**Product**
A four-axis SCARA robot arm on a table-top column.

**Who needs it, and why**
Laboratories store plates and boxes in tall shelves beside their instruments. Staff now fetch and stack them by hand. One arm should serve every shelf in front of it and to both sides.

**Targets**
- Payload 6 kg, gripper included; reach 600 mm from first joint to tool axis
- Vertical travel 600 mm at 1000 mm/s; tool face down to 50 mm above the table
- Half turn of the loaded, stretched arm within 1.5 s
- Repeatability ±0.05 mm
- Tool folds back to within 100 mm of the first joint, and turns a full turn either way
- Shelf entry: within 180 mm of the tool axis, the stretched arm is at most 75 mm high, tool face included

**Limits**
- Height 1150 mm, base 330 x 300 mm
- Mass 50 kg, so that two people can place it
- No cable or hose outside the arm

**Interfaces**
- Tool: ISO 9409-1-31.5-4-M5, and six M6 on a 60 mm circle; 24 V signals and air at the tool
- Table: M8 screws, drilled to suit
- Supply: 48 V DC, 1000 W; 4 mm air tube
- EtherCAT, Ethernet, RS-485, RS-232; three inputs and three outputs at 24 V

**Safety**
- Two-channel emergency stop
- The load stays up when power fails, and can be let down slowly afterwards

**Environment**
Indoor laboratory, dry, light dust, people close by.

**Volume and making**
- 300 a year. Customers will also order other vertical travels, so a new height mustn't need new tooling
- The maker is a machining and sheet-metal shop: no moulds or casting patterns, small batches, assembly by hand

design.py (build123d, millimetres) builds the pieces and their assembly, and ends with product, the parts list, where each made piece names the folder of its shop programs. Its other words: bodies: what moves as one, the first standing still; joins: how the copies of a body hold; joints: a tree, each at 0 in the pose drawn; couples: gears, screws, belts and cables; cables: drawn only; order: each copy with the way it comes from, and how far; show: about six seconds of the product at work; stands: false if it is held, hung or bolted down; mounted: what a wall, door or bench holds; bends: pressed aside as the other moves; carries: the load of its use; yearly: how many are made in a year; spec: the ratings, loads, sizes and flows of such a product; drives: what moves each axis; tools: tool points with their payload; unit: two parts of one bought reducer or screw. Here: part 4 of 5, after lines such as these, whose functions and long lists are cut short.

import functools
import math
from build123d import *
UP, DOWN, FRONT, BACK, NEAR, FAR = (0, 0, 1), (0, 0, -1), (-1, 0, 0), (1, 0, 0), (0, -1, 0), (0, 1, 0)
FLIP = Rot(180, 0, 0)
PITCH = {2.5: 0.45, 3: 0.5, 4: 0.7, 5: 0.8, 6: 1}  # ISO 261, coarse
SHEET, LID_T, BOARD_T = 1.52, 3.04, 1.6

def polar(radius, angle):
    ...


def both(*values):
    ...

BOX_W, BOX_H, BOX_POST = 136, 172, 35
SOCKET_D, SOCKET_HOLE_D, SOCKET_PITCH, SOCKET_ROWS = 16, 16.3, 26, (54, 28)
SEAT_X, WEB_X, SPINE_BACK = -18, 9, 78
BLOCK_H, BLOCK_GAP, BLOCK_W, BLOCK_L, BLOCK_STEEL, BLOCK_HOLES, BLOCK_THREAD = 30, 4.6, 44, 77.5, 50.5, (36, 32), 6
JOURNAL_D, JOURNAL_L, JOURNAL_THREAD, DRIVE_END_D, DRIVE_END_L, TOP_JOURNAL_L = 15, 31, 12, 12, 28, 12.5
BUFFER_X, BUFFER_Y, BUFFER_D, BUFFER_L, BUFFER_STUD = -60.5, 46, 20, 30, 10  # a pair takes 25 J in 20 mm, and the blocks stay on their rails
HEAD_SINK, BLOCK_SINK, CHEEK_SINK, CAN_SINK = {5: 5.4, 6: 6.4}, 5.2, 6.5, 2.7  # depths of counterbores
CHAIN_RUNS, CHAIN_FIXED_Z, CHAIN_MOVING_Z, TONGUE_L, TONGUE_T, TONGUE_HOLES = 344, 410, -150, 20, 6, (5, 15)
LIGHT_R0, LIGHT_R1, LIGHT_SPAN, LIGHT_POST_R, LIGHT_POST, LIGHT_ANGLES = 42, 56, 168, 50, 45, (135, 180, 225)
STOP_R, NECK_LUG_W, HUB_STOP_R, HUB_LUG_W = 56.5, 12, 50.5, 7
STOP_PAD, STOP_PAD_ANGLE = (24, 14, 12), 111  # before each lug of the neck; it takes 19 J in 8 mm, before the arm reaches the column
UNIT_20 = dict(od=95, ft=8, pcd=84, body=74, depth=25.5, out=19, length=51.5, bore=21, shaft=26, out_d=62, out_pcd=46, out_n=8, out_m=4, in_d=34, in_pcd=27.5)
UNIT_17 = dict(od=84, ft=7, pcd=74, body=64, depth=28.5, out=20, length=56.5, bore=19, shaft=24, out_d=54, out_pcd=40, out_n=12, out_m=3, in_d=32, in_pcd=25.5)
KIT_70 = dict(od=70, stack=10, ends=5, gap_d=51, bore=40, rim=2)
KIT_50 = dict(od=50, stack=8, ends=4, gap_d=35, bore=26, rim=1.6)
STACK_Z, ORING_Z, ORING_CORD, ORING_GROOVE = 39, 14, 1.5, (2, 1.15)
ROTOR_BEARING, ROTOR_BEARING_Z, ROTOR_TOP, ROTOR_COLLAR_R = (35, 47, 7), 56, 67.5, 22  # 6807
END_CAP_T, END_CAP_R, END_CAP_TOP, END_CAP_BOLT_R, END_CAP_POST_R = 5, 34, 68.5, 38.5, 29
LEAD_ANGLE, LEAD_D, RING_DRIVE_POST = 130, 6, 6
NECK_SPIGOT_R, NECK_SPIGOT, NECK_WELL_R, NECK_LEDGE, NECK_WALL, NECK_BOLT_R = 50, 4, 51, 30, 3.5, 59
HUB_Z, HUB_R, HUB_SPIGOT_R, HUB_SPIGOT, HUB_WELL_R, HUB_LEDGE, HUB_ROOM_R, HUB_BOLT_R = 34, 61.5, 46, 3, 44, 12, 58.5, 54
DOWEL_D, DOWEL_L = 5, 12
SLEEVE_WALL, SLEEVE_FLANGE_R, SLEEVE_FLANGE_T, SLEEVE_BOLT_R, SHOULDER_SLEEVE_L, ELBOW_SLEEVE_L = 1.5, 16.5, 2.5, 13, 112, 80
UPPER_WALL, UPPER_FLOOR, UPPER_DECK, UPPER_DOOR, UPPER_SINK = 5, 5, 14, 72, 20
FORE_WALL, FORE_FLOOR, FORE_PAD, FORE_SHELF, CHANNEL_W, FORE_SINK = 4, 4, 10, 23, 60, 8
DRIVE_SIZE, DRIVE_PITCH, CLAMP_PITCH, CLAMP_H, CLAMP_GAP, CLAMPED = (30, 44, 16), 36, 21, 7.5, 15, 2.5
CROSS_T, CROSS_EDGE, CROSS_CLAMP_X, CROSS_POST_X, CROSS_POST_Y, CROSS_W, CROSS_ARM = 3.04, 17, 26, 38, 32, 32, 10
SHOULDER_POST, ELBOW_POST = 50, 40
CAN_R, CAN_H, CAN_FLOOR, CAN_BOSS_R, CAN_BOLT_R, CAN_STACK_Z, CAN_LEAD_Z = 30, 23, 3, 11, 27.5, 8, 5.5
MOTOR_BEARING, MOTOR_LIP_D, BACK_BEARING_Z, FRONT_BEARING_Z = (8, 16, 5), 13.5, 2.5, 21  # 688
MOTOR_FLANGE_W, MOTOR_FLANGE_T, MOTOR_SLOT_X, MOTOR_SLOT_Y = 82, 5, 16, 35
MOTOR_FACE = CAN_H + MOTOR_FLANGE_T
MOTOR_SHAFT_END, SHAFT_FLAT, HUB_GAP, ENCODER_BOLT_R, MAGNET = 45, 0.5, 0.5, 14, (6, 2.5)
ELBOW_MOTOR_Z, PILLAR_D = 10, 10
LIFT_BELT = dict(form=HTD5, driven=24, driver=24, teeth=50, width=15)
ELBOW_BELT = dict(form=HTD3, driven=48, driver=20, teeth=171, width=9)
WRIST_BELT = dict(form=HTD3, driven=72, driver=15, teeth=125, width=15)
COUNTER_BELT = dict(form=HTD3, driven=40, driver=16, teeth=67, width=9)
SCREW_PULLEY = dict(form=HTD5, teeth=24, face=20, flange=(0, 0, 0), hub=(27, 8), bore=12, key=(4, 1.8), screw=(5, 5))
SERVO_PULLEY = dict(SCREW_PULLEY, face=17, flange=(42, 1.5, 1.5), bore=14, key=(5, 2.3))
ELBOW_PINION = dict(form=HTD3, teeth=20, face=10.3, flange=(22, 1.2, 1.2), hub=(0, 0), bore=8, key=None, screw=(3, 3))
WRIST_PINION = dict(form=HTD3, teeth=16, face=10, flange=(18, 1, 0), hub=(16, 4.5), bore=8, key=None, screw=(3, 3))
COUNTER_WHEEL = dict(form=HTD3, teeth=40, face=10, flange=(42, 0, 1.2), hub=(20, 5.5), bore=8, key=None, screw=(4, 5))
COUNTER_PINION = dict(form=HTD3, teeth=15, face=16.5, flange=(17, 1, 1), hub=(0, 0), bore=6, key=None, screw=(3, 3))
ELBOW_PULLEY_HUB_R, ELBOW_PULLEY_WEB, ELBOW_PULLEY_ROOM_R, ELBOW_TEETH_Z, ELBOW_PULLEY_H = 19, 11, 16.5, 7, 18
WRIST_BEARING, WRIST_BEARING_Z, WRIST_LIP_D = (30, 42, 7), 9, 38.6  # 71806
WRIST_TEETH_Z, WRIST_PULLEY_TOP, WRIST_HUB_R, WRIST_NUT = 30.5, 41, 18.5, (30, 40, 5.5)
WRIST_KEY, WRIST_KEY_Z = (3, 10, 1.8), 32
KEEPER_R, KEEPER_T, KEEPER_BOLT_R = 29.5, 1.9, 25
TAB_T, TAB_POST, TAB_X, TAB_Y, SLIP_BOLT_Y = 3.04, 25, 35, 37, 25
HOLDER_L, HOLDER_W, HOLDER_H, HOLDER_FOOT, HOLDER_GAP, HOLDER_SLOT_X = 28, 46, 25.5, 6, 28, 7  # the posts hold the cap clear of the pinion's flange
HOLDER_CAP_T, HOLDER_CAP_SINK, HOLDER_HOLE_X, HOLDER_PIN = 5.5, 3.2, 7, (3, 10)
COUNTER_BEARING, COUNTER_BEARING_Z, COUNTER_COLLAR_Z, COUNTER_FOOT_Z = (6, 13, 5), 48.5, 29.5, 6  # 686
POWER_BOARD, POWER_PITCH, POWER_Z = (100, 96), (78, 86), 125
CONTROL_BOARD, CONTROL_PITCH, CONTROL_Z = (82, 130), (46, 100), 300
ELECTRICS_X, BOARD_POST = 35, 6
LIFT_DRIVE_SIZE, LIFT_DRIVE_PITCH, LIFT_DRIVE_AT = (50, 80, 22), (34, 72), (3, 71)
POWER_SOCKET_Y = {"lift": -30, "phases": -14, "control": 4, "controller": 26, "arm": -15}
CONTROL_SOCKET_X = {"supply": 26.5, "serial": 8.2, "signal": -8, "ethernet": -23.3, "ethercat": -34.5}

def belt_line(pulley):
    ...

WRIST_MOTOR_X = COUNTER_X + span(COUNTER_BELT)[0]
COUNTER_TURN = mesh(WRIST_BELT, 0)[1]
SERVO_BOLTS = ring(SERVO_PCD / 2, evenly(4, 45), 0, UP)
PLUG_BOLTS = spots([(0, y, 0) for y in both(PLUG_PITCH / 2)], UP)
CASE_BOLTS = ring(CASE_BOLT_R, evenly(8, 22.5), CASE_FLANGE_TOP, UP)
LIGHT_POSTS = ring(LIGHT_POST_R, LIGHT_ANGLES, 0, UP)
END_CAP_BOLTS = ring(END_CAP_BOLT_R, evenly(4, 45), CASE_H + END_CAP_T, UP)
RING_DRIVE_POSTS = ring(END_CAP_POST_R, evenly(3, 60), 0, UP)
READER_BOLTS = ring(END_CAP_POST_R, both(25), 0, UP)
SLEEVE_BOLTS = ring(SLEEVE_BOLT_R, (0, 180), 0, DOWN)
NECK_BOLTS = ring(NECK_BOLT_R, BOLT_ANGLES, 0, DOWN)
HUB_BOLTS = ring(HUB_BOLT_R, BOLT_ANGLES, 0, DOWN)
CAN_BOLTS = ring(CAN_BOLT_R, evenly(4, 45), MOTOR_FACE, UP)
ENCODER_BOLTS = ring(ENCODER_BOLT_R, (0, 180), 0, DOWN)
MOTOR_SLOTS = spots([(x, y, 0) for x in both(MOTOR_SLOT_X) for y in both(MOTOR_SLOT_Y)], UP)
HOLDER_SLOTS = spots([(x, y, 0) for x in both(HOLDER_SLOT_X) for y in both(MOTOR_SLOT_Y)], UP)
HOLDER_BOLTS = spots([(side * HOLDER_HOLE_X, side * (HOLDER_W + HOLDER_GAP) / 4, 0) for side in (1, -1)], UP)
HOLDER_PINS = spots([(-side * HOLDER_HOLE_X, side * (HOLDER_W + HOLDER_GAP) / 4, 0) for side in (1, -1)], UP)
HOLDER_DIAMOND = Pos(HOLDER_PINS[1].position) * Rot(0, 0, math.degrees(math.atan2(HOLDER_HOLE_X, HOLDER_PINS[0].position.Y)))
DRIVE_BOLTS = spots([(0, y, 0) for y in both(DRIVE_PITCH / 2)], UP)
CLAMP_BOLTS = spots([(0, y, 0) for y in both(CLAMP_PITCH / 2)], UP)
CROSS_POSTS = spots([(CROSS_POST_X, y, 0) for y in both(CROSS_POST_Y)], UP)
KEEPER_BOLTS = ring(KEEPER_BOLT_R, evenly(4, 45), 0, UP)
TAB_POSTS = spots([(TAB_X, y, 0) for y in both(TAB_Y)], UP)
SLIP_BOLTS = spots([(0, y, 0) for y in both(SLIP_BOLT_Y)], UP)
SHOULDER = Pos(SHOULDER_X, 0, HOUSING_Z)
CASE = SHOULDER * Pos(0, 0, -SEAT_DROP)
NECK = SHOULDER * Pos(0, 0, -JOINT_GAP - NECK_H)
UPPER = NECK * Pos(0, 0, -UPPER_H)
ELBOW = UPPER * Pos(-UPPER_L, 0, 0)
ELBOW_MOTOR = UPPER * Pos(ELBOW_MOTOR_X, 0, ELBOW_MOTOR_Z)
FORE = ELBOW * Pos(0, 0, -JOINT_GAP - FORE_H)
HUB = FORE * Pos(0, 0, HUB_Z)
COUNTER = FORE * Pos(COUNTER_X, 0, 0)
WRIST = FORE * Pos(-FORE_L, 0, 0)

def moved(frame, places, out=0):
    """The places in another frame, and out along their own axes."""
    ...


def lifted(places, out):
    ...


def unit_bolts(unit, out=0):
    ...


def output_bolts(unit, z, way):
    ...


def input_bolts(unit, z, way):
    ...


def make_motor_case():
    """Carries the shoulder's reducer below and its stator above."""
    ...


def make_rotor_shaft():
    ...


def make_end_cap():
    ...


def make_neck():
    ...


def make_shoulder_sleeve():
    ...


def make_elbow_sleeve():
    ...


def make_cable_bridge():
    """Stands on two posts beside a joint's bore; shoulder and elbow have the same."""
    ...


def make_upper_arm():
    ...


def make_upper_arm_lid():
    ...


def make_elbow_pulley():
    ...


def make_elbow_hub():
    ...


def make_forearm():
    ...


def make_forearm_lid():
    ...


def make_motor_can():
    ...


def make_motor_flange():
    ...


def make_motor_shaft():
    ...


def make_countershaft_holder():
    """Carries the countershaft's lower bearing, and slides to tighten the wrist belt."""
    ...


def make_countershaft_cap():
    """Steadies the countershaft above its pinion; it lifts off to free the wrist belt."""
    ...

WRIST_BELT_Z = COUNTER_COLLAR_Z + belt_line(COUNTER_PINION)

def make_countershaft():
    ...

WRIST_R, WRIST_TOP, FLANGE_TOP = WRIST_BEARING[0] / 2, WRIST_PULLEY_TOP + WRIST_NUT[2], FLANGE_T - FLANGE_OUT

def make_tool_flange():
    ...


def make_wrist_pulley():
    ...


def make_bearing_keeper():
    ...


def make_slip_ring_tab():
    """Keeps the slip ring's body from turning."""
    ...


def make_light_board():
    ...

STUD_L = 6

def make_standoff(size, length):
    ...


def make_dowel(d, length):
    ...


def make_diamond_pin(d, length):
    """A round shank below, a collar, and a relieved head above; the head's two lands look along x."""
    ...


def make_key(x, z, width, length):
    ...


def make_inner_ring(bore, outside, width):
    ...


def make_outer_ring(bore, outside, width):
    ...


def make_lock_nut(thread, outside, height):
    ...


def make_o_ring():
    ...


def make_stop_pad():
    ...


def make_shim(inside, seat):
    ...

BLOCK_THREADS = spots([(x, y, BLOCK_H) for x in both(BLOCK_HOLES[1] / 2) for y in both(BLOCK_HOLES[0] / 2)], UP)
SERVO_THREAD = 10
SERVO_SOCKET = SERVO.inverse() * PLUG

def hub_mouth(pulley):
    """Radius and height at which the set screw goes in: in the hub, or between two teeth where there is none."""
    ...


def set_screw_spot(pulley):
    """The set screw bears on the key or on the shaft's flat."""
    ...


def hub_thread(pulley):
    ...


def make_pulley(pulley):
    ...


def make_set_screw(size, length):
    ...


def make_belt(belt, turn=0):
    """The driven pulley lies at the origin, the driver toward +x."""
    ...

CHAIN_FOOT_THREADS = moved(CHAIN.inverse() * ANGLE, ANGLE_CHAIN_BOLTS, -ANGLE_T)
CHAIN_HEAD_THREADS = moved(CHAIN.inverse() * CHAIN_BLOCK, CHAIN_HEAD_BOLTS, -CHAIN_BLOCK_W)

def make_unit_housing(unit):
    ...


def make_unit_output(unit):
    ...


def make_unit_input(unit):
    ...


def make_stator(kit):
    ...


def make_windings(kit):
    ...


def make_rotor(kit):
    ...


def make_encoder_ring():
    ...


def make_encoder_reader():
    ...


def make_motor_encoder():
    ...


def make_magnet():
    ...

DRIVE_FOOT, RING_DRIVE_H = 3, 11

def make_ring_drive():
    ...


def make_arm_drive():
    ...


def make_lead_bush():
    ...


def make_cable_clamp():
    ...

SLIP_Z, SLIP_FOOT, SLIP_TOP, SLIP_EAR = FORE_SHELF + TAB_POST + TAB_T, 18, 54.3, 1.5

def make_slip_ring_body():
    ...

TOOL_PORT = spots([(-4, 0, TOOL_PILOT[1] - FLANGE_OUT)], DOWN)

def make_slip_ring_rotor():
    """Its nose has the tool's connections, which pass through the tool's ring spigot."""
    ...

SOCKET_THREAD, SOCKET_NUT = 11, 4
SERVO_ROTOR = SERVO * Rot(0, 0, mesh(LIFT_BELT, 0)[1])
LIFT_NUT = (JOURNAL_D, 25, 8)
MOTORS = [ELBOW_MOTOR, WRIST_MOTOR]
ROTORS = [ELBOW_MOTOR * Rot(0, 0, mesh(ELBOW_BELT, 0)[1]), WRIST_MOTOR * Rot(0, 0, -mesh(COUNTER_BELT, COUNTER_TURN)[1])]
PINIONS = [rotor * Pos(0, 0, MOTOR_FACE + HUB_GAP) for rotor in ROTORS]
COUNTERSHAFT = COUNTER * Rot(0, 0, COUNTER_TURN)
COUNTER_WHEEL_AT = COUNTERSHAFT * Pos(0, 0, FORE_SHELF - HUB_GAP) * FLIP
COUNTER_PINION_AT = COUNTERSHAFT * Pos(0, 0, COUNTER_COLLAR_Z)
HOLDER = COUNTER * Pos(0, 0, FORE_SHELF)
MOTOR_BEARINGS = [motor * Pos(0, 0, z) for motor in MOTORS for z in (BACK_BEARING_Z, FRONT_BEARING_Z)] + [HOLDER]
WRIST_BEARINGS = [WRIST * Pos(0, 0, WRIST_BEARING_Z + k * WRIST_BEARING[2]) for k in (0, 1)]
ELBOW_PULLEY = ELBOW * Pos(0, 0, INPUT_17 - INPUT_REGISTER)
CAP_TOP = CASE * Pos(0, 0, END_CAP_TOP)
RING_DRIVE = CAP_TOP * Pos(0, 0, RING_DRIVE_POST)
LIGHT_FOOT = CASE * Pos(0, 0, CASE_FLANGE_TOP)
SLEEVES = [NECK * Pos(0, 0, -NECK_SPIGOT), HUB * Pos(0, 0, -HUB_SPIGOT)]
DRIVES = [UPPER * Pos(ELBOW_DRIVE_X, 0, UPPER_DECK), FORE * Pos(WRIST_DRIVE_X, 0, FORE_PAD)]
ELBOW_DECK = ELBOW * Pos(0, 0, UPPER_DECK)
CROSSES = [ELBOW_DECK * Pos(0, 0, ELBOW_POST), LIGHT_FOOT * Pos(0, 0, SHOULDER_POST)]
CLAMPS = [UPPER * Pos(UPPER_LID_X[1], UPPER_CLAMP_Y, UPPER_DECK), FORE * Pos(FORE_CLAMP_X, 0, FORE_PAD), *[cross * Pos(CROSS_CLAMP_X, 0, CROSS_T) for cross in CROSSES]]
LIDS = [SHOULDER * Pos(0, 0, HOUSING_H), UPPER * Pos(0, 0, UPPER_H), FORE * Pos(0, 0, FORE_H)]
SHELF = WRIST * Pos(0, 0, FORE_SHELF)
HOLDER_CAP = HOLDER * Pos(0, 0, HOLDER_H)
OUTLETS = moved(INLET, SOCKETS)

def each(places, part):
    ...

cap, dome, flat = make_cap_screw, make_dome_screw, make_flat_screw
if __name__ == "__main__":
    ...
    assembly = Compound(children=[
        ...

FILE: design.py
        *each([NECK * Rot(0, 0, angle) * Pos(STOP_R, 0, NECK_LEDGE) for angle in both(STOP_PAD_ANGLE)], make_stop_pad()),  # Stop pad
        CASE * make_motor_case(),  # Motor case-1
        *each(moved(CASE, CASE_BOLTS), cap(4, 16)),  # Case screw
        CASE * Pos(0, 0, ORING_Z) * make_o_ring(),  # O-ring-1
        CASE * FLIP * make_unit_housing(UNIT_20),  # Shoulder reducer-1
        CASE * FLIP * make_unit_output(UNIT_20),  # Shoulder reducer output-1
        CASE * FLIP * make_unit_input(UNIT_20),  # Shoulder reducer input-1
        *each(moved(CASE, unit_bolts(UNIT_20, UNIT_20["ft"])) + moved(ELBOW, unit_bolts(UNIT_17, UNIT_17["ft"])), cap(3, 16)),  # Reducer screw
        CASE * Pos(0, 0, STACK_Z) * make_stator(KIT_70),  # Shoulder stator-1
        CASE * Pos(0, 0, STACK_Z) * make_windings(KIT_70),  # Shoulder windings-1
        CASE * Pos(0, 0, STACK_Z) * make_rotor(KIT_70),  # Shoulder rotor-1
        CASE * make_rotor_shaft(),  # Rotor shaft-1
        *each(moved(CASE, input_bolts(UNIT_20, ROTOR_TOP, UP)), cap(3, 40)),  # Rotor screw
        CASE * Pos(0, 0, ROTOR_BEARING_Z) * make_outer_ring(*ROTOR_BEARING),  # Rotor bearing outer-1
        CASE * Pos(0, 0, ROTOR_BEARING_Z) * make_inner_ring(*ROTOR_BEARING),  # Rotor bearing inner-1
        CASE * make_end_cap(),  # End cap-1
        CAP_TOP * Pos(*polar(END_CAP_POST_R, LEAD_ANGLE)) * make_lead_bush(),  # Lead bush-1
        *each(moved(CASE, END_CAP_BOLTS), cap(3, 12)),  # End cap screw
        CASE * Pos(0, 0, ROTOR_BEARING_Z + ROTOR_BEARING[2]) * make_encoder_ring(),  # Shoulder encoder ring-1
        CAP_TOP * make_encoder_reader(),  # Shoulder encoder reader-1
        *each(moved(CAP_TOP, READER_BOLTS, BOARD_T), dome(2.5, 6)),  # Reader screw
        RING_DRIVE * make_ring_drive(),  # Shoulder drive-1
        *each(moved(RING_DRIVE, RING_DRIVE_POSTS, DRIVE_FOOT) + moved(DRIVES[0], DRIVE_BOLTS, DRIVE_FOOT) + moved(DRIVES[1], DRIVE_BOLTS, DRIVE_FOOT), cap(3, 8)),  # Drive screw
        *each(moved(LIGHT_FOOT, LIGHT_POSTS), make_standoff(3, LIGHT_POST)),  # Light post
        LIGHT_FOOT * Pos(0, 0, LIGHT_POST) * make_light_board(),  # Light board-1
        NECK * make_neck(),  # Neck-1
        *each(moved(NECK, output_bolts(UNIT_20, -NECK_SPIGOT, DOWN)), cap(4, 16)),  # Neck screw
        SLEEVES[0] * make_shoulder_sleeve(),  # Shoulder sleeve-1
        SLEEVES[1] * make_elbow_sleeve(),  # Elbow sleeve-1
        *each([p for frame in SLEEVES for p in moved(frame, SLEEVE_BOLTS, SLEEVE_FLANGE_T)], cap(2.5, 6)),  # Sleeve screw
        *each([NECK * Pos(NECK_BOLT_R, 0, -DOWEL_L / 2), HUB * Pos(HUB_BOLT_R, 0, -DOWEL_L / 2)], make_dowel(DOWEL_D, DOWEL_L)),  # Arm dowel
        UPPER * make_upper_arm(),  # Upper arm-1
        *each(moved(UPPER, NECK_BOLTS, -UPPER_SINK), cap(6, 65)),  # Upper arm screw
        LIDS[1] * make_upper_arm_lid(),  # Upper arm lid-1
        ELBOW * FLIP * make_unit_housing(UNIT_17),  # Elbow reducer-1
        ELBOW * FLIP * make_unit_output(UNIT_17),  # Elbow reducer output-1
        ELBOW * FLIP * make_unit_input(UNIT_17),  # Elbow reducer input-1
        ELBOW_PULLEY * make_elbow_pulley(),  # Elbow pulley-1
        *each(moved(ELBOW_PULLEY, input_bolts(UNIT_17, ELBOW_PULLEY_WEB, UP)), cap(3, 12)),  # Pulley screw
        ELBOW * Pos(0, 0, ELBOW_MOTOR_Z + MOTOR_FACE + HUB_GAP + belt_line(ELBOW_PINION)) * make_belt(ELBOW_BELT),  # Elbow belt-1
        *each(MOTORS, make_motor_can()),  # Motor can
        *each(MOTORS, make_motor_flange()),  # Motor flange
        *each([p for motor in MOTORS for p in moved(motor, CAN_BOLTS, -CAN_SINK)], cap(2.5, 8)),  # Can screw
        *each([motor * Pos(0, 0, CAN_STACK_Z) for motor in MOTORS], make_stator(KIT_50)),  # Flat stator
        *each([motor * Pos(0, 0, CAN_STACK_Z) for motor in MOTORS], make_windings(KIT_50)),  # Flat windings
        *each([rotor * Pos(0, 0, CAN_STACK_Z) for rotor in ROTORS], make_rotor(KIT_50)),  # Flat rotor
        *each(ROTORS, make_motor_shaft()),  # Motor shaft
        *each(MOTOR_BEARINGS, make_outer_ring(*MOTOR_BEARING)),  # Small bearing outer
        *each(MOTOR_BEARINGS, make_inner_ring(*MOTOR_BEARING)),  # Small bearing inner
        *each([rotor * Pos(0, 0, BACK_BEARING_Z) for rotor in ROTORS], make_magnet()),  # Encoder magnet
        *each(MOTORS, make_motor_encoder()),  # Motor encoder
        *each([p for motor in MOTORS for p in moved(motor, ENCODER_BOLTS, BOARD_T)], dome(2.5, 5)),  # Encoder screw
        *each(moved(ELBOW_MOTOR, MOTOR_SLOTS, MOTOR_FACE) + moved(FORE * Pos(WRIST_MOTOR_X, 0, FORE_SHELF), MOTOR_SLOTS, MOTOR_FLANGE_T) + moved(HOLDER, HOLDER_SLOTS, HOLDER_FOOT), cap(4, 12)),  # Slot screw
        PINIONS[0] * make_pulley(ELBOW_PINION),  # Elbow pinion-1
        PINIONS[1] * make_pulley(WRIST_PINION),  # Wrist pinion-1
        COUNTER_WHEEL_AT * set_screw_spot(COUNTER_WHEEL) * make_set_screw(4, 5),  # Hub set screw-1
        *each([PINIONS[0] * set_screw_spot(ELBOW_PINION), PINIONS[1] * set_screw_spot(WRIST_PINION), COUNTER_PINION_AT * set_screw_spot(COUNTER_PINION)], make_set_screw(3, 3)),  # Pinion set screw
        *each(DRIVES, make_arm_drive()),  # Arm drive
        *each(moved(ELBOW_DECK, CROSS_POSTS), make_standoff(3, ELBOW_POST)),  # Elbow post
        *each(moved(LIGHT_FOOT, CROSS_POSTS), make_standoff(3, SHOULDER_POST)),  # Shoulder post
        *each(CROSSES, make_cable_bridge()),  # Cable bridge
        *each([p for cross in CROSSES for p in moved(cross, CROSS_POSTS, CROSS_T)], dome(3, 8)),  # Post screw
        *each(CLAMPS, make_cable_clamp()),  # Cable clamp
        *each([p for clamp in CLAMPS for p in moved(clamp, CLAMP_BOLTS, CLAMP_H)], cap(3, 12)),  # Clamp screw
        HUB * make_elbow_hub(),  # Elbow hub-1
        *each(moved(HUB, output_bolts(UNIT_17, -HUB_SPIGOT, DOWN)), cap(3, 12)),  # Hub screw
        FORE * make_forearm(),  # Forearm-1
        *each(moved(FORE, HUB_BOLTS, -FORE_SINK), cap(5, 35)),  # Forearm screw
        LIDS[2] * make_forearm_lid(),  # Forearm lid-1
        HOLDER * make_countershaft_holder(),  # Countershaft holder-1
        HOLDER_CAP * make_countershaft_cap(),  # Countershaft cap-1
        HOLDER_CAP * HOLDER_PINS[0] * Pos(0, 0, -HOLDER_PIN[1] / 2) * make_dowel(*HOLDER_PIN),  # Holder dowel-1
        HOLDER_CAP * HOLDER_DIAMOND * make_diamond_pin(*HOLDER_PIN),  # Holder diamond pin-1
        *each(moved(HOLDER_CAP, HOLDER_BOLTS, HOLDER_CAP_T - HOLDER_CAP_SINK), cap(3, 8)),  # Holder screw
        COUNTERSHAFT * make_countershaft(),  # Countershaft-1
        COUNTER * Pos(0, 0, COUNTER_BEARING_Z) * make_outer_ring(*COUNTER_BEARING),  # Counter bearing outer-1
        COUNTER * Pos(0, 0, COUNTER_BEARING_Z) * make_inner_ring(*COUNTER_BEARING),  # Counter bearing inner-1
        COUNTER_WHEEL_AT * make_pulley(COUNTER_WHEEL),  # Counter wheel-1
        COUNTER_PINION_AT * make_pulley(COUNTER_PINION),  # Counter pinion-1
        COUNTER * Pos(0, 0, FORE_SHELF - HUB_GAP - belt_line(COUNTER_WHEEL)) * make_belt(COUNTER_BELT, COUNTER_TURN),  # Counter belt-1
        WRIST * Pos(0, 0, WRIST_BELT_Z) * make_belt(WRIST_BELT),  # Wrist belt-1
        WRIST_BEARINGS[0] * make_shim(WRIST_LIP_D, WRIST_BEARING[1]),  # Wrist shim-1
        *each(WRIST_BEARINGS, make_outer_ring(*WRIST_BEARING)),  # Wrist bearing outer
        *each(WRIST_BEARINGS, make_inner_ring(*WRIST_BEARING)),  # Wrist bearing inner
        SHELF * make_bearing_keeper(),  # Bearing keeper-1
        *each(moved(SHELF, KEEPER_BOLTS, KEEPER_T) + moved(SHELF, TAB_POSTS, TAB_POST + TAB_T), dome(3, 8)),  # Keeper screw
        WRIST * make_tool_flange(),  # Tool flange-1
        WRIST * make_key(WRIST_R - WRIST_KEY[2], WRIST_KEY_Z, *WRIST_KEY[:2]),  # Wrist key-1
        WRIST * make_wrist_pulley(),  # Wrist pulley-1
        WRIST * Pos(0, 0, WRIST_PULLEY_TOP) * make_lock_nut(*WRIST_NUT),  # Wrist lock nut-1
        *each(moved(SHELF, TAB_POSTS), make_standoff(3, TAB_POST)),  # Tab post
        SHELF * Pos(0, 0, TAB_POST) * make_slip_ring_tab(),  # Slip ring tab-1
        WRIST * make_slip_ring_body(),  # Slip ring-1
        WRIST * make_slip_ring_rotor(),  # Slip ring rotor-1
        *each(moved(WRIST, SLIP_BOLTS, SLIP_Z + SLIP_EAR), dome(3, 5)),  # Slip ring screw
    ])


# ================================================================ product
def at(frame, x=0, y=0, z=0):
    return [round(v, 3) for v in (frame * Pos(x, y, z)).position]


def heading(frame, way):
    return [round(b - a, 3) for a, b in zip(at(frame), at(frame, *way))]


def n(name, first=1, last=None):
    """The copies of a piece from first to last."""
    return [f"{name}-{k}" for k in range(first, (last or first) + 1)]


def one(*names):
    return [f"{name}-1" for name in names]


def threads(places, d, depth, male=False, pitch=None):
    return [{"male": male, "d": d, "pitch": pitch or PITCH[d], "from": at(place), "to": at(place, z=-depth)} for place in places]


def made(name, material, finish, **more):
    return {name: {"folder": name.lower().replace(" ", "_"), "material": material, "finish": finish, **more}}


def bought(name, material, finish, grams, **more):
    return {"bought": name, "material": material, "finish": finish, "grams": grams, **more}


def bearing(piece, name, grams):
    return {f"{piece} {which}": bought(name, "bearing steel", "bright steel", share * grams) for which, share in (("outer", 0.7), ("inner", 0.3))}

def standoff(size, length, grams):
    inside = threads([Pos(0, 0, length)], size, min(length - 0.5, 8))
    return bought(f"hexagon standoff M{size} x {length}, male and female", "brass", "nickel", grams, threads=inside + threads([Pos()], size, STUD_L, male=True))


def pulley_entry(pulley, form, grams):
    wall = hub_mouth(pulley)[0] - pulley["bore"] / 2 - (pulley["key"][1] if pulley["key"] else 0)
    return bought(f"timing pulley {form}, {pulley['teeth']} teeth, bore {pulley['bore']}", "aluminium 6061", "aluminium", grams, threads=threads(hub_thread(pulley), pulley["screw"][0], wall))


def belt_entry(belt, form, grams):
    return bought(f"timing belt {form}, {belt['width']} wide, endless, {belt['teeth'] * belt['form']['pitch']} long", "rubber", "black rubber", grams, flexible=True)


def reducer(joint, unit, name, grams):
    return {f"{joint} reducer": bought(name, "alloy steel", "grey steel", grams[0]),
            f"{joint} reducer output": bought(name, "bearing steel", "bright steel", grams[1], threads=threads(output_bolts(unit, unit["out"], UP), unit["out_m"], 1.5 * unit["out_m"])),
            f"{joint} reducer input": bought(name, "alloy steel", "bright steel", grams[2], threads=threads(input_bolts(unit, unit["out"] + 1 - unit["length"], DOWN), 3, 4.5))}


def frameless(piece, name, grams):
    return {f"{piece} stator": bought(name, "laminated silicon steel", "steel", grams[0]), f"{piece} windings": bought(name, "copper, potted", "copper", grams[1]),
            f"{piece} rotor": bought(name, "steel ring with neodymium magnets", "nickel", grams[2])}


def outlet(name, grams, finish="nickel"):
    return bought(name, "brass", finish, grams, threads=threads([Pos()], SOCKET_D, SOCKET_THREAD, male=True, pitch=1.5))


def lock_nut_entry(nut, grams):
    return bought(f"precision lock nut M{nut[0]} x 1", "alloy steel", "blackened steel", grams, threads=threads([Pos(0, 0, nut[2])], nut[0], nut[2], pitch=1))


ALUMINIUM, PROFILE, BENDING = "aluminium 6061-T6", "aluminium 6063-T6", "aluminium 5052-H32"
SILVER, ORANGE, SLATE, CLEAR_COAT, BLACK = "#cfd1d1 paint", "#d9701f paint", "#6b6e70 paint", "anodised aluminium", "black anodised aluminium"
RAIL_SET = "profile rail 20, 880 long, with two standard carriages, 17.8 kN"
SCREW_SET = "ball screw and nut 20 x 20, thread 917 long, 11.1 kN"
LIFT_SERVO = "servo motor, frame 60, flange tapped M5, 48 V 400 W, 1.27 N m, 3000 rpm, with 24 V power-off brake 2 N m and battery-free multi-turn absolute encoder"
CHAIN_SET = "energy chain 15 x 16, 24 wide, bend radius 50, with end brackets and strain relief combs"
SLIP_RING = "slip ring 22 x 36, 8 circuits of 2 A to a keyed socket, and one 4 mm air passage to an M5 port"
SHOULDER_ENCODER = "off-axis magnetic encoder 44, ring with hub 38 and reader, absolute, multi-turn by a self-powered Wiegand counter, 5 V"
FASTENERS = {  # all screws that don't hold a cover are set with medium thread locker
    "ISO4762 M6x20": ["Spine screw"], "ISO4762 M6x45": ["Housing screw"], "ISO4762 M6x65": ["Upper arm screw"],
    "ISO4762 M5x10": ["Block screw"], "ISO4762 M5x16": ["Foot screw", "Shell screw", "Rail screw"], "ISO4762 M5x20": ["Bracket screw", "Ear screw"],
    "ISO4762 M5x25": ["Cheek screw"], "ISO4762 M5x35": ["Forearm screw"], "ISO4762 M4x12": ["Cover screw", "Slot screw"], "ISO4762 M4x16": ["Case screw", "Neck screw"],
    "ISO4762 M3x8": ["Lift drive screw", "Drive screw", "Holder screw", "Plug screw"], "ISO4762 M3x12": ["End cap screw", "Pulley screw", "Clamp screw", "Hub screw"],
    "ISO4762 M3x14": ["Chain head screw"], "ISO4762 M3x16": ["Reducer screw", "Chain block screw"], "ISO4762 M3x40": ["Rotor screw"], "ISO4762 M2.5x6": ["Sleeve screw"], "ISO4762 M2.5x8": ["Can screw"],
    "ISO7380 M2.5x5": ["Encoder screw"], "ISO7380 M2.5x6": ["Strip screw", "Reader screw"], "ISO7380 M3x5": ["Slip ring screw"], "ISO7380 M3x6": ["Board screw", "Clip screw"],
    "ISO7380 M3x8": ["Keeper screw", "Box screw", "Post screw"], "ISO7380 M3x10": ["Chain foot screw"], "ISO7380 M4x8": ["Panel screw", "Closure screw", "Socket panel screw", "Angle screw"],
    "ISO10642 M3x8": ["Lid screw"], "ISO4026 M5x5": ["Key set screw"], "ISO4026 M4x5": ["Hub set screw"], "ISO4026 M3x3": ["Pinion set screw"],
    "ISO2338 5x20": ["Cheek dowel", "Ear dowel"], "ISO2338 5x12": ["Arm dowel", "Carriage dowel"], "ISO2338 4x16": ["Shell pin", "Spine pin"], "ISO2338 3x10": ["Holder dowel"]}
OUTSIDE = ("Shell screw", "Strip screw", "Closure screw", "Panel screw", "Box screw", "Lid screw", "Upper arm screw", "Forearm screw")

PIECES = {
    **made("Base plate", ALUMINIUM, "#a9acae anodised aluminium"), **made("Spine", PROFILE, BLACK), **made("Column shell", PROFILE, SILVER, inside="#1c1c1c paint"),
    **made("Head plate", ALUMINIUM, BLACK), **made("Top cap", ALUMINIUM, ORANGE), **made("Front strip", "structural steel S355", ORANGE), **made("Slot closure", BENDING, SLATE),
    **made("Front foot", ALUMINIUM, BLACK), **made("Access panel", BENDING, "#c4c5c6 paint"), **made("Rear box", BENDING, "#c4c5c6 paint"),
    **made("Drive bridge", ALUMINIUM, BLACK), **made("Bearing cover", "mild steel S235", "zinc steel"), **made("Carriage", ALUMINIUM, BLACK), **made("Nut bracket", ALUMINIUM, BLACK),
    **made("Cheek", ALUMINIUM, CLEAR_COAT), **made("Chain block", ALUMINIUM, BLACK), **made("Chain angle", PROFILE, CLEAR_COAT),
    **made("Shoulder plate", ALUMINIUM, CLEAR_COAT), **made("Shoulder housing", ALUMINIUM, SILVER), **made("Shoulder lid", BENDING, SLATE), **made("Light band", "acrylic", "#b9e6a0 plastic"),
    **made("Motor case", ALUMINIUM, CLEAR_COAT), **made("Rotor shaft", "aluminium 7075-T6", "aluminium"), **made("End cap", ALUMINIUM, CLEAR_COAT), **made("Neck", ALUMINIUM, SILVER),
    **made("Shoulder sleeve", "acetal (POM)", "white plastic"), **made("Elbow sleeve", "acetal (POM)", "white plastic"),
    **made("Upper arm", ALUMINIUM, SILVER), **made("Upper arm lid", BENDING, SLATE), **made("Elbow pulley", ALUMINIUM, CLEAR_COAT), **made("Elbow hub", ALUMINIUM, BLACK),
    **made("Forearm", ALUMINIUM, SILVER), **made("Forearm lid", BENDING, SLATE), **made("Motor can", ALUMINIUM, BLACK), **made("Motor flange", ALUMINIUM, BLACK),
    **made("Motor shaft", "stainless steel 303", "stainless steel"), **made("Countershaft holder", ALUMINIUM, CLEAR_COAT), **made("Countershaft cap", ALUMINIUM, CLEAR_COAT),
    **made("Countershaft", "stainless steel 303", "stainless steel"),
    **made("Tool flange", "stainless steel 303", "stainless steel", threads=threads([Pos(0, 0, WRIST_TOP)], 2 * WRIST_R, WRIST_NUT[2], male=True, pitch=1)),
    **made("Wrist pulley", ALUMINIUM, CLEAR_COAT), **made("Bearing keeper", "stainless steel 304", "stainless steel"), **made("Slip ring tab", BENDING, "aluminium"),
    **made("Power board", "FR4", "green"), **made("Controller board", "FR4", "green"), **made("Light board", "FR4", "green"),
    **made("Socket panel", "structural steel S355", "#c4c5c6 paint"), **made("Cable bridge", BENDING, "aluminium"),
    **{name: {"bought": standard, **({"finish": "stainless steel"} if name in OUTSIDE else {})} for standard, names in FASTENERS.items() for name in names},
    "Rail": bought(RAIL_SET, "bearing steel", "blackened steel", 1945),
    "Rail block": bought(RAIL_SET, "bearing steel", "ground steel", 300, threads=threads(BLOCK_THREADS, 5, BLOCK_THREAD)),
    "Ball screw": bought(SCREW_SET, "bearing steel", "bright steel", 2157, threads=threads([Pos(0, 0, JOURNAL_THREAD + 1 - JOURNAL_L)], JOURNAL_D, JOURNAL_THREAD + 1, male=True, pitch=1)),
    "Ball nut": bought(SCREW_SET, "bearing steel", "grey steel", 382),
    **bearing("Thrust bearing", "angular contact ball bearing 7002, 15 x 32 x 9, matched back to back", 30), **bearing("Top bearing", "BEARING 6002", 30),
    **bearing("Rotor bearing", "thin section ball bearing 6807, 35 x 47 x 7", 29), **bearing("Small bearing", "BEARING 688", 4), **bearing("Counter bearing", "BEARING 686", 3),
    **bearing("Wrist bearing", "angular contact ball bearing 71806, 30 x 42 x 7, sealed, matched back to back", 25),
    "Diamond pin": bought("diamond locating pin 4 x 16 with collar 6 x 1, shank 4 m6, head 3.97, hardened and ground", "tool steel", "ground steel", 1.4),
    "Holder diamond pin": bought("diamond locating pin 3 x 10 with collar 5 x 1, shank 3 m6, head 2.97, hardened and ground", "tool steel", "ground steel", 0.6),
    "Circlip": bought("shaft circlip DIN 471 15 x 1", "spring steel", "blackened steel", 0.7, flexible=True),
    "Lift lock nut": lock_nut_entry(LIFT_NUT, 18), "Wrist lock nut": lock_nut_entry(WRIST_NUT, 22),
    "Screw key": bought("parallel key DIN 6885 A 4 x 4 x 20", "steel C45", "bright steel", 2.4), "Motor key": bought("parallel key DIN 6885 A 5 x 5 x 18", "steel C45", "bright steel", 3.3),
    "Wrist key": bought("parallel key DIN 6885 A 3 x 3 x 10", "steel C45", "bright steel", 0.7),
    "Lift motor": bought(LIFT_SERVO, "aluminium", "black paint", 1600, threads=threads(lifted(SERVO_BOLTS, SERVO_THREAD), 5, SERVO_THREAD) + threads(moved(SERVO_SOCKET, PLUG_BOLTS), 3, 6)),
    "Lift motor screw": bought("hex flange bolt M5 x 16, class 8.8, zinc plated, DIN 6921", "steel, class 8.8", "zinc steel", 4.9, threads=threads([Pos()], 5, 16, male=True)),
    "Motor plug": bought("angled keyed servo plug: three phases of 30 A peak, brake and encoder", "PA6", "black plastic", 14),
    "Lift motor shaft": bought(LIFT_SERVO, "alloy steel", "bright steel", 85),
    "Screw pulley": pulley_entry(SCREW_PULLEY, "HTD 5M", 56), "Lift motor pulley": pulley_entry(SERVO_PULLEY, "HTD 5M", 56), "Elbow pinion": pulley_entry(ELBOW_PINION, "HTD 3M", 7),
    "Wrist pinion": pulley_entry(WRIST_PINION, "HTD 3M", 5), "Counter wheel": pulley_entry(COUNTER_WHEEL, "HTD 3M", 34), "Counter pinion": pulley_entry(COUNTER_PINION, "HTD 3M", 5),
    "Lift belt": belt_entry(LIFT_BELT, "HTD 5M", 14), "Elbow belt": belt_entry(ELBOW_BELT, "HTD 3M", 10), "Wrist belt": belt_entry(WRIST_BELT, "HTD 3M", 12), "Counter belt": belt_entry(COUNTER_BELT, "HTD 3M", 4),
    "Lift buffer": bought("microcellular polyurethane buffer 20 x 30 with steel stud M6, 14 J", "polyurethane rubber on steel", "black rubber", 12, threads=threads([Pos()], 6, BUFFER_STUD, male=True)),
    "Stop pin": bought("hardened dowel pin 10 m6 x 26, steel, ISO 8734", "hardened steel, 60 HRC", "ground steel", 16),
    "Stop bush": bought("damping bush 14 x 11 for a 10 mm pin, 90 Shore A", "polyurethane rubber", "yellow rubber", 1),
    "Stop pad": bought("buffer block 24 x 14 x 12, 95 Shore A", "polyurethane rubber", "yellow rubber", 4.5),
    "Cheek shim": bought("tab shim for M5, about 0.5 thick, chosen to suit", "stainless steel", "stainless steel", 0.6),
    "Thrust shim": bought("bearing shim 28 x 32, chosen to suit", "spring steel", "bright steel", 0.4), "Wrist shim": bought("bearing shim 38.6 x 42, chosen to suit", "spring steel", "bright steel", 0.5),
    "Energy chain": bought(CHAIN_SET, "PA6", "black plastic", 95, flexible=True, threads=threads(CHAIN_FOOT_THREADS, 3, TONGUE_T)),
    "Chain end": bought(CHAIN_SET, "PA6", "black plastic", 4, threads=threads(CHAIN_HEAD_THREADS, 3, TONGUE_T)),
    **reducer("Shoulder", UNIT_20, "strain wave reducer, hollow unit 20 with output register, 80 to 1, 34 N m, bore 21, crossed roller bearing and lip seals", (938, 276, 120)),
    **reducer("Elbow", UNIT_17, "strain wave reducer, hollow unit 17 with output register, 50 to 1, 16 N m, bore 19, crossed roller bearing and lip seals", (680, 200, 100)),
    **frameless("Shoulder", "frameless torque motor 70 x 10, bore 40, 0.75 N m", (89, 103, 72)), **frameless("Flat", "frameless torque motor 50 x 8, bore 26, 0.25 N m, 48 V", (40, 43, 33)),
    "O-ring": {"bought": "ORING 74x1.5", "material": "rubber NBR"},
    "Shoulder encoder ring": bought(SHOULDER_ENCODER, "steel", "black steel", 16), "Shoulder encoder reader": bought(SHOULDER_ENCODER, "FR4", "green", 3),
    "Encoder magnet": bought("encoder magnet 6 x 2.5, diametral", "neodymium", "nickel", 0.5), "Motor encoder": bought("on-axis magnetic encoder module 36, absolute, multi-turn by a self-powered Wiegand counter, 5 V", "FR4", "green", 5),
    "Lift drive": bought("EtherCAT servo drive 48 V, 15 A, 45 A peak, with safe torque off, brake output and chopper", "aluminium", "blue paint", 140),
    "Shoulder drive": bought("hollow EtherCAT servo drive 70, 48 V, 8 A, 24 A peak, with safe torque off and a 24 V output", "aluminium", "blue paint", 85),
    "Arm drive": bought("EtherCAT servo drive 48 V, 5 A, 15 A peak, with safe torque off, three inputs, three outputs and a fused outlet of 24 V 1 A", "aluminium", "blue paint", 35),
    "Braking resistor": bought("braking resistor 3 ohm 100 W in an aluminium case", "aluminium", "gold anodised aluminium", 130),
    "Slip ring": bought(SLIP_RING, "PA6", "black plastic", 25), "Slip ring rotor": bought(SLIP_RING, "brass", "brass", 26, threads=threads(TOOL_PORT, 5, 5)),
    "Cable clamp": bought("harness clamp 15 x 5 with rubber lining", "PA6", "black plastic", 1.3), "Lead bush": bought("insulating bush 6 x 4.4", "PA6", "white plastic", 0.2),
    "Grommet": bought("grommet for a 20 mm hole in a 4 mm wall", "rubber EPDM", "black rubber", 1.6), "Riser clip": bought("strap clip for two lines, 6.6 x 11.6", "stainless steel", "stainless steel", 2.3),
    "Box post": standoff(3, BOX_POST, 7.7), "Board post": standoff(3, BOARD_POST, 1.3), "Light post": standoff(3, LIGHT_POST, 10), "Tab post": standoff(3, TAB_POST, 5.5),
    "Elbow post": standoff(3, ELBOW_POST, 9), "Shoulder post": standoff(3, SHOULDER_POST, 11),
    "Power socket": outlet("M12 panel plug, L-coded, 4 pins of 16 A, two to each pole, 63 V", 22), "Stop socket": outlet("M12 panel socket, A-coded, 4 pins, two stop channels", 20),
    "Serial socket": outlet("M12 panel socket, B-coded, 5 pins, RS-485 and RS-232", 20), "Network socket": outlet("M12 panel socket, D-coded, 4 pins, Ethernet and EtherCAT", 20),
    "Signal socket": outlet("M12 panel socket, A-coded, 12 pins, 24 V inputs and outputs", 20), "Air union": outlet("push-in bulkhead union for 4 mm tube", 20),
    "Brake release button": outlet("recessed push button 16, normally open, 24 V 2 A", 15, "stainless steel"),
    "Socket nut": bought("lock nut M16 x 1.5", "brass", "nickel", 4, threads=threads([Pos(0, 0, SOCKET_NUT)], SOCKET_D, SOCKET_NUT, pitch=1.5)),
}


def flat_motor(k):
    """The still and the turning copies of a flat servo."""
    still = [f"{name}-{k}" for name in ("Motor can", "Motor flange", "Flat stator", "Flat windings", "Motor encoder")]
    still += n("Can screw", 4 * k - 3, 4 * k) + n("Encoder screw", 2 * k - 1, 2 * k) + n("Small bearing outer", 2 * k - 1, 2 * k) + n("Slot screw", 4 * k - 3, 4 * k)
    return still, [f"{name}-{k}" for name in ("Motor shaft", "Flat rotor", "Encoder magnet")] + n("Small bearing inner", 2 * k - 1, 2 * k)


BODIES = {
    "column": one("Base plate"),
    "lift screw": one("Ball screw", "Lift lock nut", "Screw key", "Screw pulley", "Key set screw", "Top bearing inner", "Circlip") + n("Thrust bearing inner", 1, 2),
    "lift rotor": one("Lift motor shaft", "Motor key", "Lift motor pulley") + n("Key set screw", 2),
    "carriage": one("Carriage", "Ball nut", "Nut bracket", "Chain block", "Chain end", "Shoulder plate", "Shoulder housing", "Light band", "Shoulder lid", "Stop pin", "Stop bush", "Motor case", "O-ring",
                    "Shoulder reducer", "Shoulder stator", "Shoulder windings", "Rotor bearing outer", "End cap", "Lead bush", "Shoulder encoder reader", "Shoulder drive", "Light board")
    + n("Rail block", 1, 4) + n("Block screw", 1, 16) + n("Bracket screw", 1, 8) + n("Chain head screw", 1, 2) + n("Chain block screw", 1, 2) + n("Cheek", 1, 2) + n("Cheek screw", 1, 8) + n("Cheek dowel", 1, 2)
    + n("Housing screw", 1, 4) + n("Lid screw", 1, 4) + n("Case screw", 1, 8) + n("Reducer screw", 1, 12) + n("End cap screw", 1, 4) + n("Reader screw", 1, 2) + n("Board post", 9, 11)
    + n("Drive screw", 1, 3) + n("Light post", 1, 3) + n("Board screw", 5, 7) + n("Carriage dowel", 1, 2) + n("Cheek shim", 1, 4)
    + n("Shoulder post", 1, 2) + n("Cable bridge", 2) + n("Post screw", 3, 4) + n("Cable clamp", 4) + n("Clamp screw", 7, 8),
    "shoulder rotor": one("Shoulder reducer input", "Rotor shaft", "Shoulder rotor", "Rotor bearing inner", "Shoulder encoder ring") + n("Rotor screw", 1, 6),
    "upper arm": one("Upper arm", "Shoulder reducer output", "Neck", "Shoulder sleeve", "Arm dowel", "Upper arm lid", "Elbow reducer", "Elbow belt", "Arm drive", "Cable clamp")
    + n("Neck screw", 1, 8) + n("Stop pin", 2) + n("Stop bush", 2) + n("Sleeve screw", 1, 2) + n("Upper arm screw", 1, 6) + n("Lid screw", 5, 10) + n("Reducer screw", 13, 24) + n("Drive screw", 4, 5)
    + n("Clamp screw", 1, 2) + n("Stop pad", 1, 2) + n("Elbow post", 1, 2) + n("Cable bridge") + n("Post screw", 1, 2) + n("Cable clamp", 3) + n("Clamp screw", 5, 6) + flat_motor(1)[0],
    "elbow input": one("Elbow reducer input", "Elbow pulley") + n("Pulley screw", 1, 6),
    "elbow rotor": flat_motor(1)[1] + one("Elbow pinion", "Pinion set screw"),
    "forearm": one("Forearm", "Elbow reducer output", "Elbow hub", "Elbow sleeve", "Forearm lid", "Countershaft holder", "Counter bearing outer", "Counter belt", "Wrist belt", "Bearing keeper",
                   "Countershaft cap", "Wrist shim", "Slip ring tab", "Slip ring")
    + n("Hub screw", 1, 12) + one("Holder dowel", "Holder diamond pin") + n("Holder screw", 1, 2) + n("Sleeve screw", 3, 4) + n("Arm dowel", 2) + n("Forearm screw", 1, 6) + n("Lid screw", 11, 16) + n("Arm drive", 2) + n("Drive screw", 6, 7)
    + n("Cable clamp", 2) + n("Clamp screw", 3, 4) + n("Small bearing outer", 5) + n("Slot screw", 9, 12) + n("Wrist bearing outer", 1, 2) + n("Keeper screw", 1, 6) + n("Tab post", 1, 2)
    + n("Slip ring screw", 1, 2) + flat_motor(2)[0],
    "wrist rotor": flat_motor(2)[1] + one("Wrist pinion") + n("Pinion set screw", 2),
    "countershaft": one("Countershaft", "Counter bearing inner", "Counter wheel", "Counter pinion", "Hub set screw") + n("Small bearing inner", 5) + n("Pinion set screw", 3),
    "flange": one("Tool flange", "Wrist key", "Wrist pulley", "Wrist lock nut", "Slip ring rotor") + n("Wrist bearing inner", 1, 2),
}

JOINS = [
    *[[f"Thrust bearing inner-{k}", "Ball screw-1", "press"] for k in (1, 2)], ["Top bearing inner-1", "Ball screw-1", "press"],
    ["Rotor bearing inner-1", "Rotor shaft-1", "press"], *[[f"Shell pin-{k}", "Base plate-1", "press"] for k in (1, 2, 3, 4)],
    ["Shoulder stator-1", "Motor case-1", "glue"], ["Shoulder rotor-1", "Rotor shaft-1", "glue"], ["Shoulder encoder ring-1", "Rotor shaft-1", "glue"], ["Light band-1", "Shoulder housing-1", "glue"],
    ["Stop pin-1", "Shoulder housing-1", "press"], ["Stop pin-2", "Upper arm-1", "press"], ["Arm dowel-1", "Neck-1", "press"], ["Arm dowel-2", "Elbow hub-1", "press"],
    *[join for k in (1, 2) for join in (
        [f"Cheek dowel-{k}", "Shoulder plate-1", "press"], [f"Stop bush-{k}", f"Stop pin-{k}", "press"],
        *[[f"{pin}-{k}", ("Base plate-1", "Head plate-1")[k - 1], "press"] for pin in ("Spine pin", "Diamond pin")], [f"Ear dowel-{k}", "Drive bridge-1", "press"],
        [f"Carriage dowel-{k}", "Carriage-1", "press"], [f"Stop pad-{k}", "Neck-1", "glue"],
        [f"Flat stator-{k}", f"Motor can-{k}", "glue"], [f"Flat rotor-{k}", f"Motor shaft-{k}", "glue"], [f"Encoder magnet-{k}", f"Motor shaft-{k}", "glue"],
        [f"Small bearing outer-{2 * k - 1}", f"Motor can-{k}", "glue"], [f"Small bearing outer-{2 * k}", f"Motor flange-{k}", "glue"],
        [f"Small bearing inner-{2 * k - 1}", f"Motor shaft-{k}", "press"], [f"Small bearing inner-{2 * k}", f"Motor shaft-{k}", "press"],
        [f"Wrist bearing inner-{k}", "Tool flange-1", "press"])],
    *[[pin, "Countershaft holder-1", "press"] for pin in one("Holder dowel", "Holder diamond pin")],
    ["Small bearing outer-5", "Countershaft holder-1", "glue"], ["Small bearing inner-5", "Countershaft-1", "press"],
    *[[copy, "Countershaft-1", "glue"] for copy in one("Counter bearing inner", "Counter pinion", "Counter wheel")], ["Lead bush-1", "End cap-1", "glue"],
]


def hinge(name, on, moves, frame, swing=None):
    return {"name": name, "type": "hinge", "on": on, "moves": moves, "at": at(frame), "axis": UP, **({"range": [-swing, swing]} if swing else {})}


def put(copies, way=None, travel=0, **more):
    return {"put": copies, **({"from": way, "travel": travel} if way else {}), **more}


def group(name, *steps):
    return {"group": name, "steps": list(steps)}


def rings(name, k=1):
    return [f"{name} outer-{k}", f"{name} inner-{k}"]


def flat_motor_steps(k, pinion):
    ahead, behind = heading(MOTORS[k - 1], UP), heading(MOTORS[k - 1], DOWN)
    return [
        group(f"flat rotor {k}", put(n("Motor shaft", k)), put(n("Flat rotor", k), behind, 20), put(n("Encoder magnet", k), behind, 5),
              put(rings("Small bearing", 2 * k - 1), behind, 8), put(rings("Small bearing", 2 * k), ahead, 28)),
        group(f"flat motor {k}", put(n("Motor can", k)), put(n("Flat stator", k) + n("Flat windings", k), ahead, 25), put([f"@flat rotor {k}"], ahead, 25),
              put(n("Motor flange", k), ahead, 28), put(n("Can screw", 4 * k - 3, 4 * k), ahead, 14), put(n("Motor encoder", k), behind, 6),
              put(n("Encoder screw", 2 * k - 1, 2 * k), behind, 8), put(one(pinion), ahead, 20), put(n("Pinion set screw", k), heading(ROTORS[k - 1], BACK), 10))]


# A belt that is "wound" is laid slack over its flanged pulley; the other pulley has no flange, and slides into the loop or takes it from above
# The nut's bracket is tightened last, with the carriage at the foot of its stroke, so that it lines up on the screw
NUT_GROUP = one("Ball nut", "Nut bracket") + n("Bracket screw", 1, 4)
ORDER = [
    put(one("Base plate")), put(n("Shell pin", 1, 4) + one("Spine pin", "Diamond pin"), UP, 10),
    group("lift drive", put(one("Drive bridge")), put(one("Thrust shim"), UP, 32), put(rings("Thrust bearing"), UP, 32), put(rings("Thrust bearing", 2), UP, 22), put(one("Bearing cover"), UP, 15), put(n("Cover screw", 1, 4), UP, 25),
          put(one("Ball screw", "Ball nut"), UP, 75), put(one("Lift lock nut"), DOWN, 45), put(one("Screw key"), BACK, 6),
          put(one("Lift motor", "Lift motor shaft"), UP, 35), put(n("Lift motor screw", 1, 4), DOWN, 20), put(one("Motor key"), heading(SERVO_ROTOR, BACK), 6),
          put(one("Lift motor pulley"), DOWN, 30), put(n("Key set screw", 2), heading(SERVO_ROTOR, BACK), 8), put(one("Lift belt"), in_place="wound"),
          put(one("Screw pulley"), DOWN, 35), put(one("Key set screw"), BACK, 8), put(one("Nut bracket"), UP, 380), put(n("Bracket screw", 1, 4), DOWN, 24)),
    group("spine", put(one("Spine")), put(n("Rail", 1, 2), FRONT, 10), put(n("Rail screw", 1, 30), FRONT, 32), put(n("Rail block", 2) + n("Rail block", 4), UP, 450),
          put(n("Rail block", 1) + n("Rail block", 3), UP, 300), put(one("Chain angle"), FAR, 5), put(n("Angle screw", 1, 2), FAR, 12),
          put(one("Lift drive", "Braking resistor"), NEAR, 5), put(n("Lift drive screw", 1, 6), NEAR, 25), put(n("Board post", 1, 4), NEAR, 10), put(one("Controller board"), NEAR, 5),
          put(n("Board screw", 1, 4), NEAR, 10), put(n("Grommet", 1), NEAR, 8), put(n("Grommet", 2), FAR, 8)),
    group("lift", put(["@lift drive"]), put(["@spine"], UP, 1010, aside={copy: [0, 0, -200] for copy in NUT_GROUP}), put(n("Ear dowel", 1, 2), FRONT, 22), put(n("Ear screw", 1, 4), FRONT, 24)),
    put(["@lift"], UP, 20), put(n("Spine screw", 1, 6), DOWN, 30), put(one("Motor plug"), NEAR, 10), put(n("Plug screw", 1, 2), NEAR, 28),
    put(one("Front foot"), FRONT, 20), put(n("Foot screw", 1, 2), DOWN, 25), put(n("Lift buffer", 1, 2), UP, 14),
    group("carriage", put(one("Carriage")), put(n("Carriage dowel", 1, 2), FRONT, 16)),
    put(["@carriage"], FRONT, 20), put(n("Block screw", 1, 16), FRONT, 30), put(n("Bracket screw", 5, 8), FRONT, 36),
    put(one("Energy chain", "Chain end"), FAR, 28), put(n("Chain foot screw", 1, 2), FRONT, 12), put(one("Chain block"), FAR, 15), put(n("Chain block screw", 1, 2), FAR, 20),
    put(n("Chain head screw", 1, 2), FRONT, 18), put(n("Riser clip", 1, 2), BACK, 10), put(n("Clip screw", 1, 2), BACK, 10),
    group("head", put(one("Head plate")), put(n("Spine pin", 2) + n("Diamond pin", 2) + n("Lift buffer", 3, 4), DOWN, 14)),
    put(["@head"], UP, 50), put(n("Spine screw", 7, 12), UP, 30), put(rings("Top bearing"), UP, 16), put(one("Circlip"), UP, 8),
    put(n("Board post", 5, 8), BACK, 10), put(one("Power board"), BACK, 10), put(n("Box post", 1, 4), BACK, 10),
    group("sockets", put(one("Socket panel")), put(one("Serial socket", "Stop socket", "Power socket", "Brake release button", "Signal socket", "Air union") + n("Network socket", 1, 2), BACK, 14),
          put(n("Socket nut", 1, 8), FRONT, 24)),
    put(["@sockets"], BACK, 40), put(n("Socket panel screw", 1, 2), UP, 12),
    group("shoulder rotor", put(one("Rotor shaft")), put(one("Shoulder rotor"), UP, 35), put(rings("Rotor bearing"), UP, 15), put(one("Shoulder encoder ring"), UP, 8)),
    group("shoulder motor", put(one("Motor case")), put(one("O-ring"), DOWN, 20), put(one("Shoulder stator", "Shoulder windings"), UP, 28),
          put(one("Shoulder reducer", "Shoulder reducer output", "Shoulder reducer input"), DOWN, 36), put(n("Reducer screw", 1, 12), DOWN, 22),
          put(["@shoulder rotor"], UP, 35), put(n("Rotor screw", 1, 6), UP, 44), put(one("End cap"), UP, 20), put(n("End cap screw", 1, 4), UP, 20),
          put(one("Lead bush"), UP, 16), put(one("Shoulder encoder reader"), UP, 6), put(n("Reader screw", 1, 2), UP, 10), put(n("Board post", 9, 11), UP, 10), put(one("Shoulder drive"), UP, 6), put(n("Drive screw", 1, 3), UP, 18),
          put(n("Light post", 1, 3) + n("Shoulder post", 1, 2), UP, 10)),
    group("cheek plate", put(one("Shoulder plate")), put(n("Cheek dowel", 1, 2), BACK, 18)),
    group("shoulder", put(one("Shoulder housing")), put(one("Stop pin"), DOWN, 16), put(one("Stop bush"), DOWN, 14), put(one("Light band"), FRONT, 90), put(["@shoulder motor"], UP, 135), put(n("Case screw", 1, 8), UP, 95),
          put(one("Light board"), UP, 30), put(n("Board screw", 5, 7), UP, 32), put(n("Cable bridge", 2), UP, 24), put(n("Post screw", 3, 4), UP, 28),
          put(n("Cable clamp", 4), UP, 20), put(n("Clamp screw", 7, 8), UP, 26), put(["@cheek plate"], BACK, 10), put(n("Cheek", 1, 2), BACK, 10), put(n("Housing screw", 1, 4), BACK, 55)),
    put(["@shoulder"], FRONT, 40), put(n("Cheek screw", 5, 8), NEAR, 28), put(n("Cheek shim", 1, 4), FRONT, 22), put(n("Cheek screw", 1, 4), FAR, 28),
    group("neck", put(one("Neck")), put(one("Arm dowel"), DOWN, 10), put(n("Stop pad", 1, 2), UP, 16)),
    put(["@neck"], DOWN, 45), put(n("Neck screw", 1, 8), DOWN, 20), put(one("Shoulder sleeve"), DOWN, 120), put(n("Sleeve screw", 1, 2), DOWN, 10),
    *flat_motor_steps(1, "Elbow pinion"),
    group("elbow hub", put(one("Elbow hub")), put(n("Arm dowel", 2), DOWN, 10)),
    group("upper arm", put(one("Upper arm")), put(n("Stop pin", 2), DOWN, 16), put(n("Stop bush", 2), DOWN, 14), put(one("Elbow reducer", "Elbow reducer output", "Elbow reducer input"), DOWN, 40),
          put(n("Reducer screw", 13, 24), DOWN, 22), put(one("Elbow pulley"), UP, 45), put(n("Pulley screw", 1, 6), UP, 45), put(one("Arm drive", "Cable clamp"), UP, 62),
          put(n("Drive screw", 4, 5) + n("Clamp screw", 1, 2), UP, 68), put(["@flat motor 1"], UP, 70), put(n("Slot screw", 1, 4), UP, 50), put(one("Elbow belt"), in_place="wound"),
          put(n("Elbow post", 1, 2), UP, 66), put(one("Cable bridge"), UP, 20), put(n("Post screw", 1, 2), UP, 24), put(n("Cable clamp", 3), UP, 18), put(n("Clamp screw", 5, 6), UP, 22),
          put(["@elbow hub"], DOWN, 25), put(n("Hub screw", 1, 12), DOWN, 16), put(one("Elbow sleeve"), DOWN, 92), put(n("Sleeve screw", 3, 4), DOWN, 10)),
    put(["@upper arm"], DOWN, 20), put(n("Upper arm screw", 1, 6), DOWN, 90),
    *flat_motor_steps(2, "Wrist pinion"),
    group("counter wheel", put(one("Counter wheel")), put(one("Counter belt"), UP, 18)),
    group("countershaft", put(one("Countershaft holder")), put(one("Holder dowel", "Holder diamond pin"), UP, 6), put(rings("Small bearing", 5), DOWN, 20), put(one("Countershaft"), UP, 45),
          put(one("Counter pinion"), UP, 28), put(n("Pinion set screw", 3), heading(COUNTERSHAFT, BACK), 14), put(rings("Counter bearing"), UP, 8), put(["@counter wheel"], DOWN, 20),
          put(one("Hub set screw"), heading(COUNTERSHAFT, BACK), 10)),
    group("forearm", put(one("Forearm")), put(one("Wrist shim"), UP, 52), put(rings("Wrist bearing"), UP, 52), put(rings("Wrist bearing", 2), UP, 45), put(one("Bearing keeper"), UP, 38), put(n("Keeper screw", 1, 4), UP, 44),
          put(one("Tool flange"), DOWN, 50), put(one("Wrist key"), BACK, 6), put(one("Wrist pulley"), UP, 38), put(one("Wrist lock nut"), UP, 20),
          put(n("Arm drive", 2) + n("Cable clamp", 2), UP, 50), put(n("Drive screw", 6, 7) + n("Clamp screw", 3, 4), UP, 56),
          put(["@countershaft"], UP, 56), put(one("Wrist belt"), in_place="wound"), put(one("Countershaft cap"), UP, 12), put(n("Holder screw", 1, 2), UP, 16), put(n("Slot screw", 9, 12), UP, 44),
          put(["@flat motor 2"], UP, 56), put(n("Slot screw", 5, 8), UP, 44),
          put(n("Tab post", 1, 2), UP, 44), put(one("Slip ring tab"), UP, 12), put(n("Keeper screw", 5, 6), UP, 18), put(one("Slip ring", "Slip ring rotor"), UP, 60),
          put(n("Slip ring screw", 1, 2), UP, 12), put(one("Forearm lid"), UP, 6), put(n("Lid screw", 11, 16), UP, 10)),
    put(["@forearm"], DOWN, 40), put(n("Forearm screw", 1, 6), DOWN, 46),
    put(one("Upper arm lid", "Shoulder lid"), UP, 6), put(n("Lid screw", 1, 10), UP, 10),
    put(one("Front strip"), UP, 1010), put(n("Strip screw", 1, 4), FRONT, 10), put(n("Slot closure", 1, 2), FRONT, 16), put(n("Closure screw", 1, 2), FRONT, 12),
    group("shell", put(one("Column shell")), put(one("Top cap"), UP, 10), put(n("Shell screw", 1, 4), UP, 28)),
    put(["@shell"], UP, 1010), put(n("Shell screw", 5, 6), UP, 28),
    put(one("Access panel"), NEAR, 5), put(n("Panel screw", 1, 4), NEAR, 10),
    put(one("Rear box"), BACK, 40), put(n("Box screw", 1, 4), BACK, 12),
]


def way(body, frame, *points):
    """Corners of a cable on one body; a fourth number is the radius there."""
    return [(body, Vector(at(frame, *point[:3])), point[3:]) for point in points]


def cable(d, finish, *ways):
    """A cable along its corners, bent to three diameters at the least."""
    corners = [corner for part in ways for corner in part]
    runs = [(b[1] - a[1]).normalized() for a, b in zip(corners, corners[1:])]
    through = [(*corners[0][:2], runs[0])]
    for (body, point, radius), before, after in zip(corners[1:], runs, [*runs[1:], runs[-1]]):
        back = max((*radius, 3 * d)) * math.tan(math.radians(before.get_angle(after)) / 2)
        for spot, run in ((point - before * back, before), (point + after * back, after)):
            if (spot - through[-1][1]).length > 0.5:
                through.append((body, spot, run))
    return {"d": d, "finish": finish, "through": [[body, [round(v, 2) for v in spot], [round(v, 3) for v in run]] for body, spot, run in through]}


TERMINAL_X, PLUG_IN = SPINE_BACK + BOARD_POST + BOARD_T + 4, 4


def in_column(*points):
    return way("column", Pos(), *points)


def in_housing(*points):
    return way("carriage", SHOULDER, *points)


def in_upper_arm(*points):
    return way("upper arm", UPPER, *points)


def in_forearm(*points):
    return way("forearm", FORE, *points)


def to_power_board(y0, y1, up=0, x=TERMINAL_X):
    """From a socket of the upper row to the board's lower edge."""
    z = SOCKET_ROWS[0] + up
    return in_column((SOCKET_X, y0, z), (x, y0 + (y1 - y0) / 3, z), (TERMINAL_X, y1, POWER_Z - POWER_BOARD[1] / 2 + PLUG_IN))


def from_power_board(name, up=0):
    """From the board's near edge, round the spine's corner."""
    z = POWER_Z + POWER_SOCKET_Y[name] + up
    return in_column((TERMINAL_X, PLUG_IN - POWER_BOARD[0] / 2, z), (TERMINAL_X, -NOTCH_Y, z))


def to_lift_drive(name, z, up=0):
    side = LIFT_DRIVE_AT[0] + LIFT_DRIVE_SIZE[0] / 2
    return from_power_board(name, up) + in_column((68, -NOTCH_Y, POWER_Z + POWER_SOCKET_Y[name] + up), (side + 10, -NOTCH_Y, z), (side, -NOTCH_Y, z))


def from_socket(k, z):
    """From a socket across to the shell's notch, at the height z."""
    _, y0, z0 = at(OUTLETS[k])
    return in_column((SOCKET_X, y0, z0), (SOCKET_X - 11, y0, z0), (SOCKET_X - 11, -NOTCH_Y, z))


def to_controller(name, x, z):
    """Through the notch at the height z, and up the column at x."""
    end = ELECTRICS_X + CONTROL_SOCKET_X[name]
    return in_column((x, -NOTCH_Y, z), (x, -69, 85), (x, -69, 100 + x), (end, CONTROL_PLUG_Y, 205 + end / 3), (end, CONTROL_PLUG_Y, CONTROL_Z - CONTROL_BOARD[1] / 2))
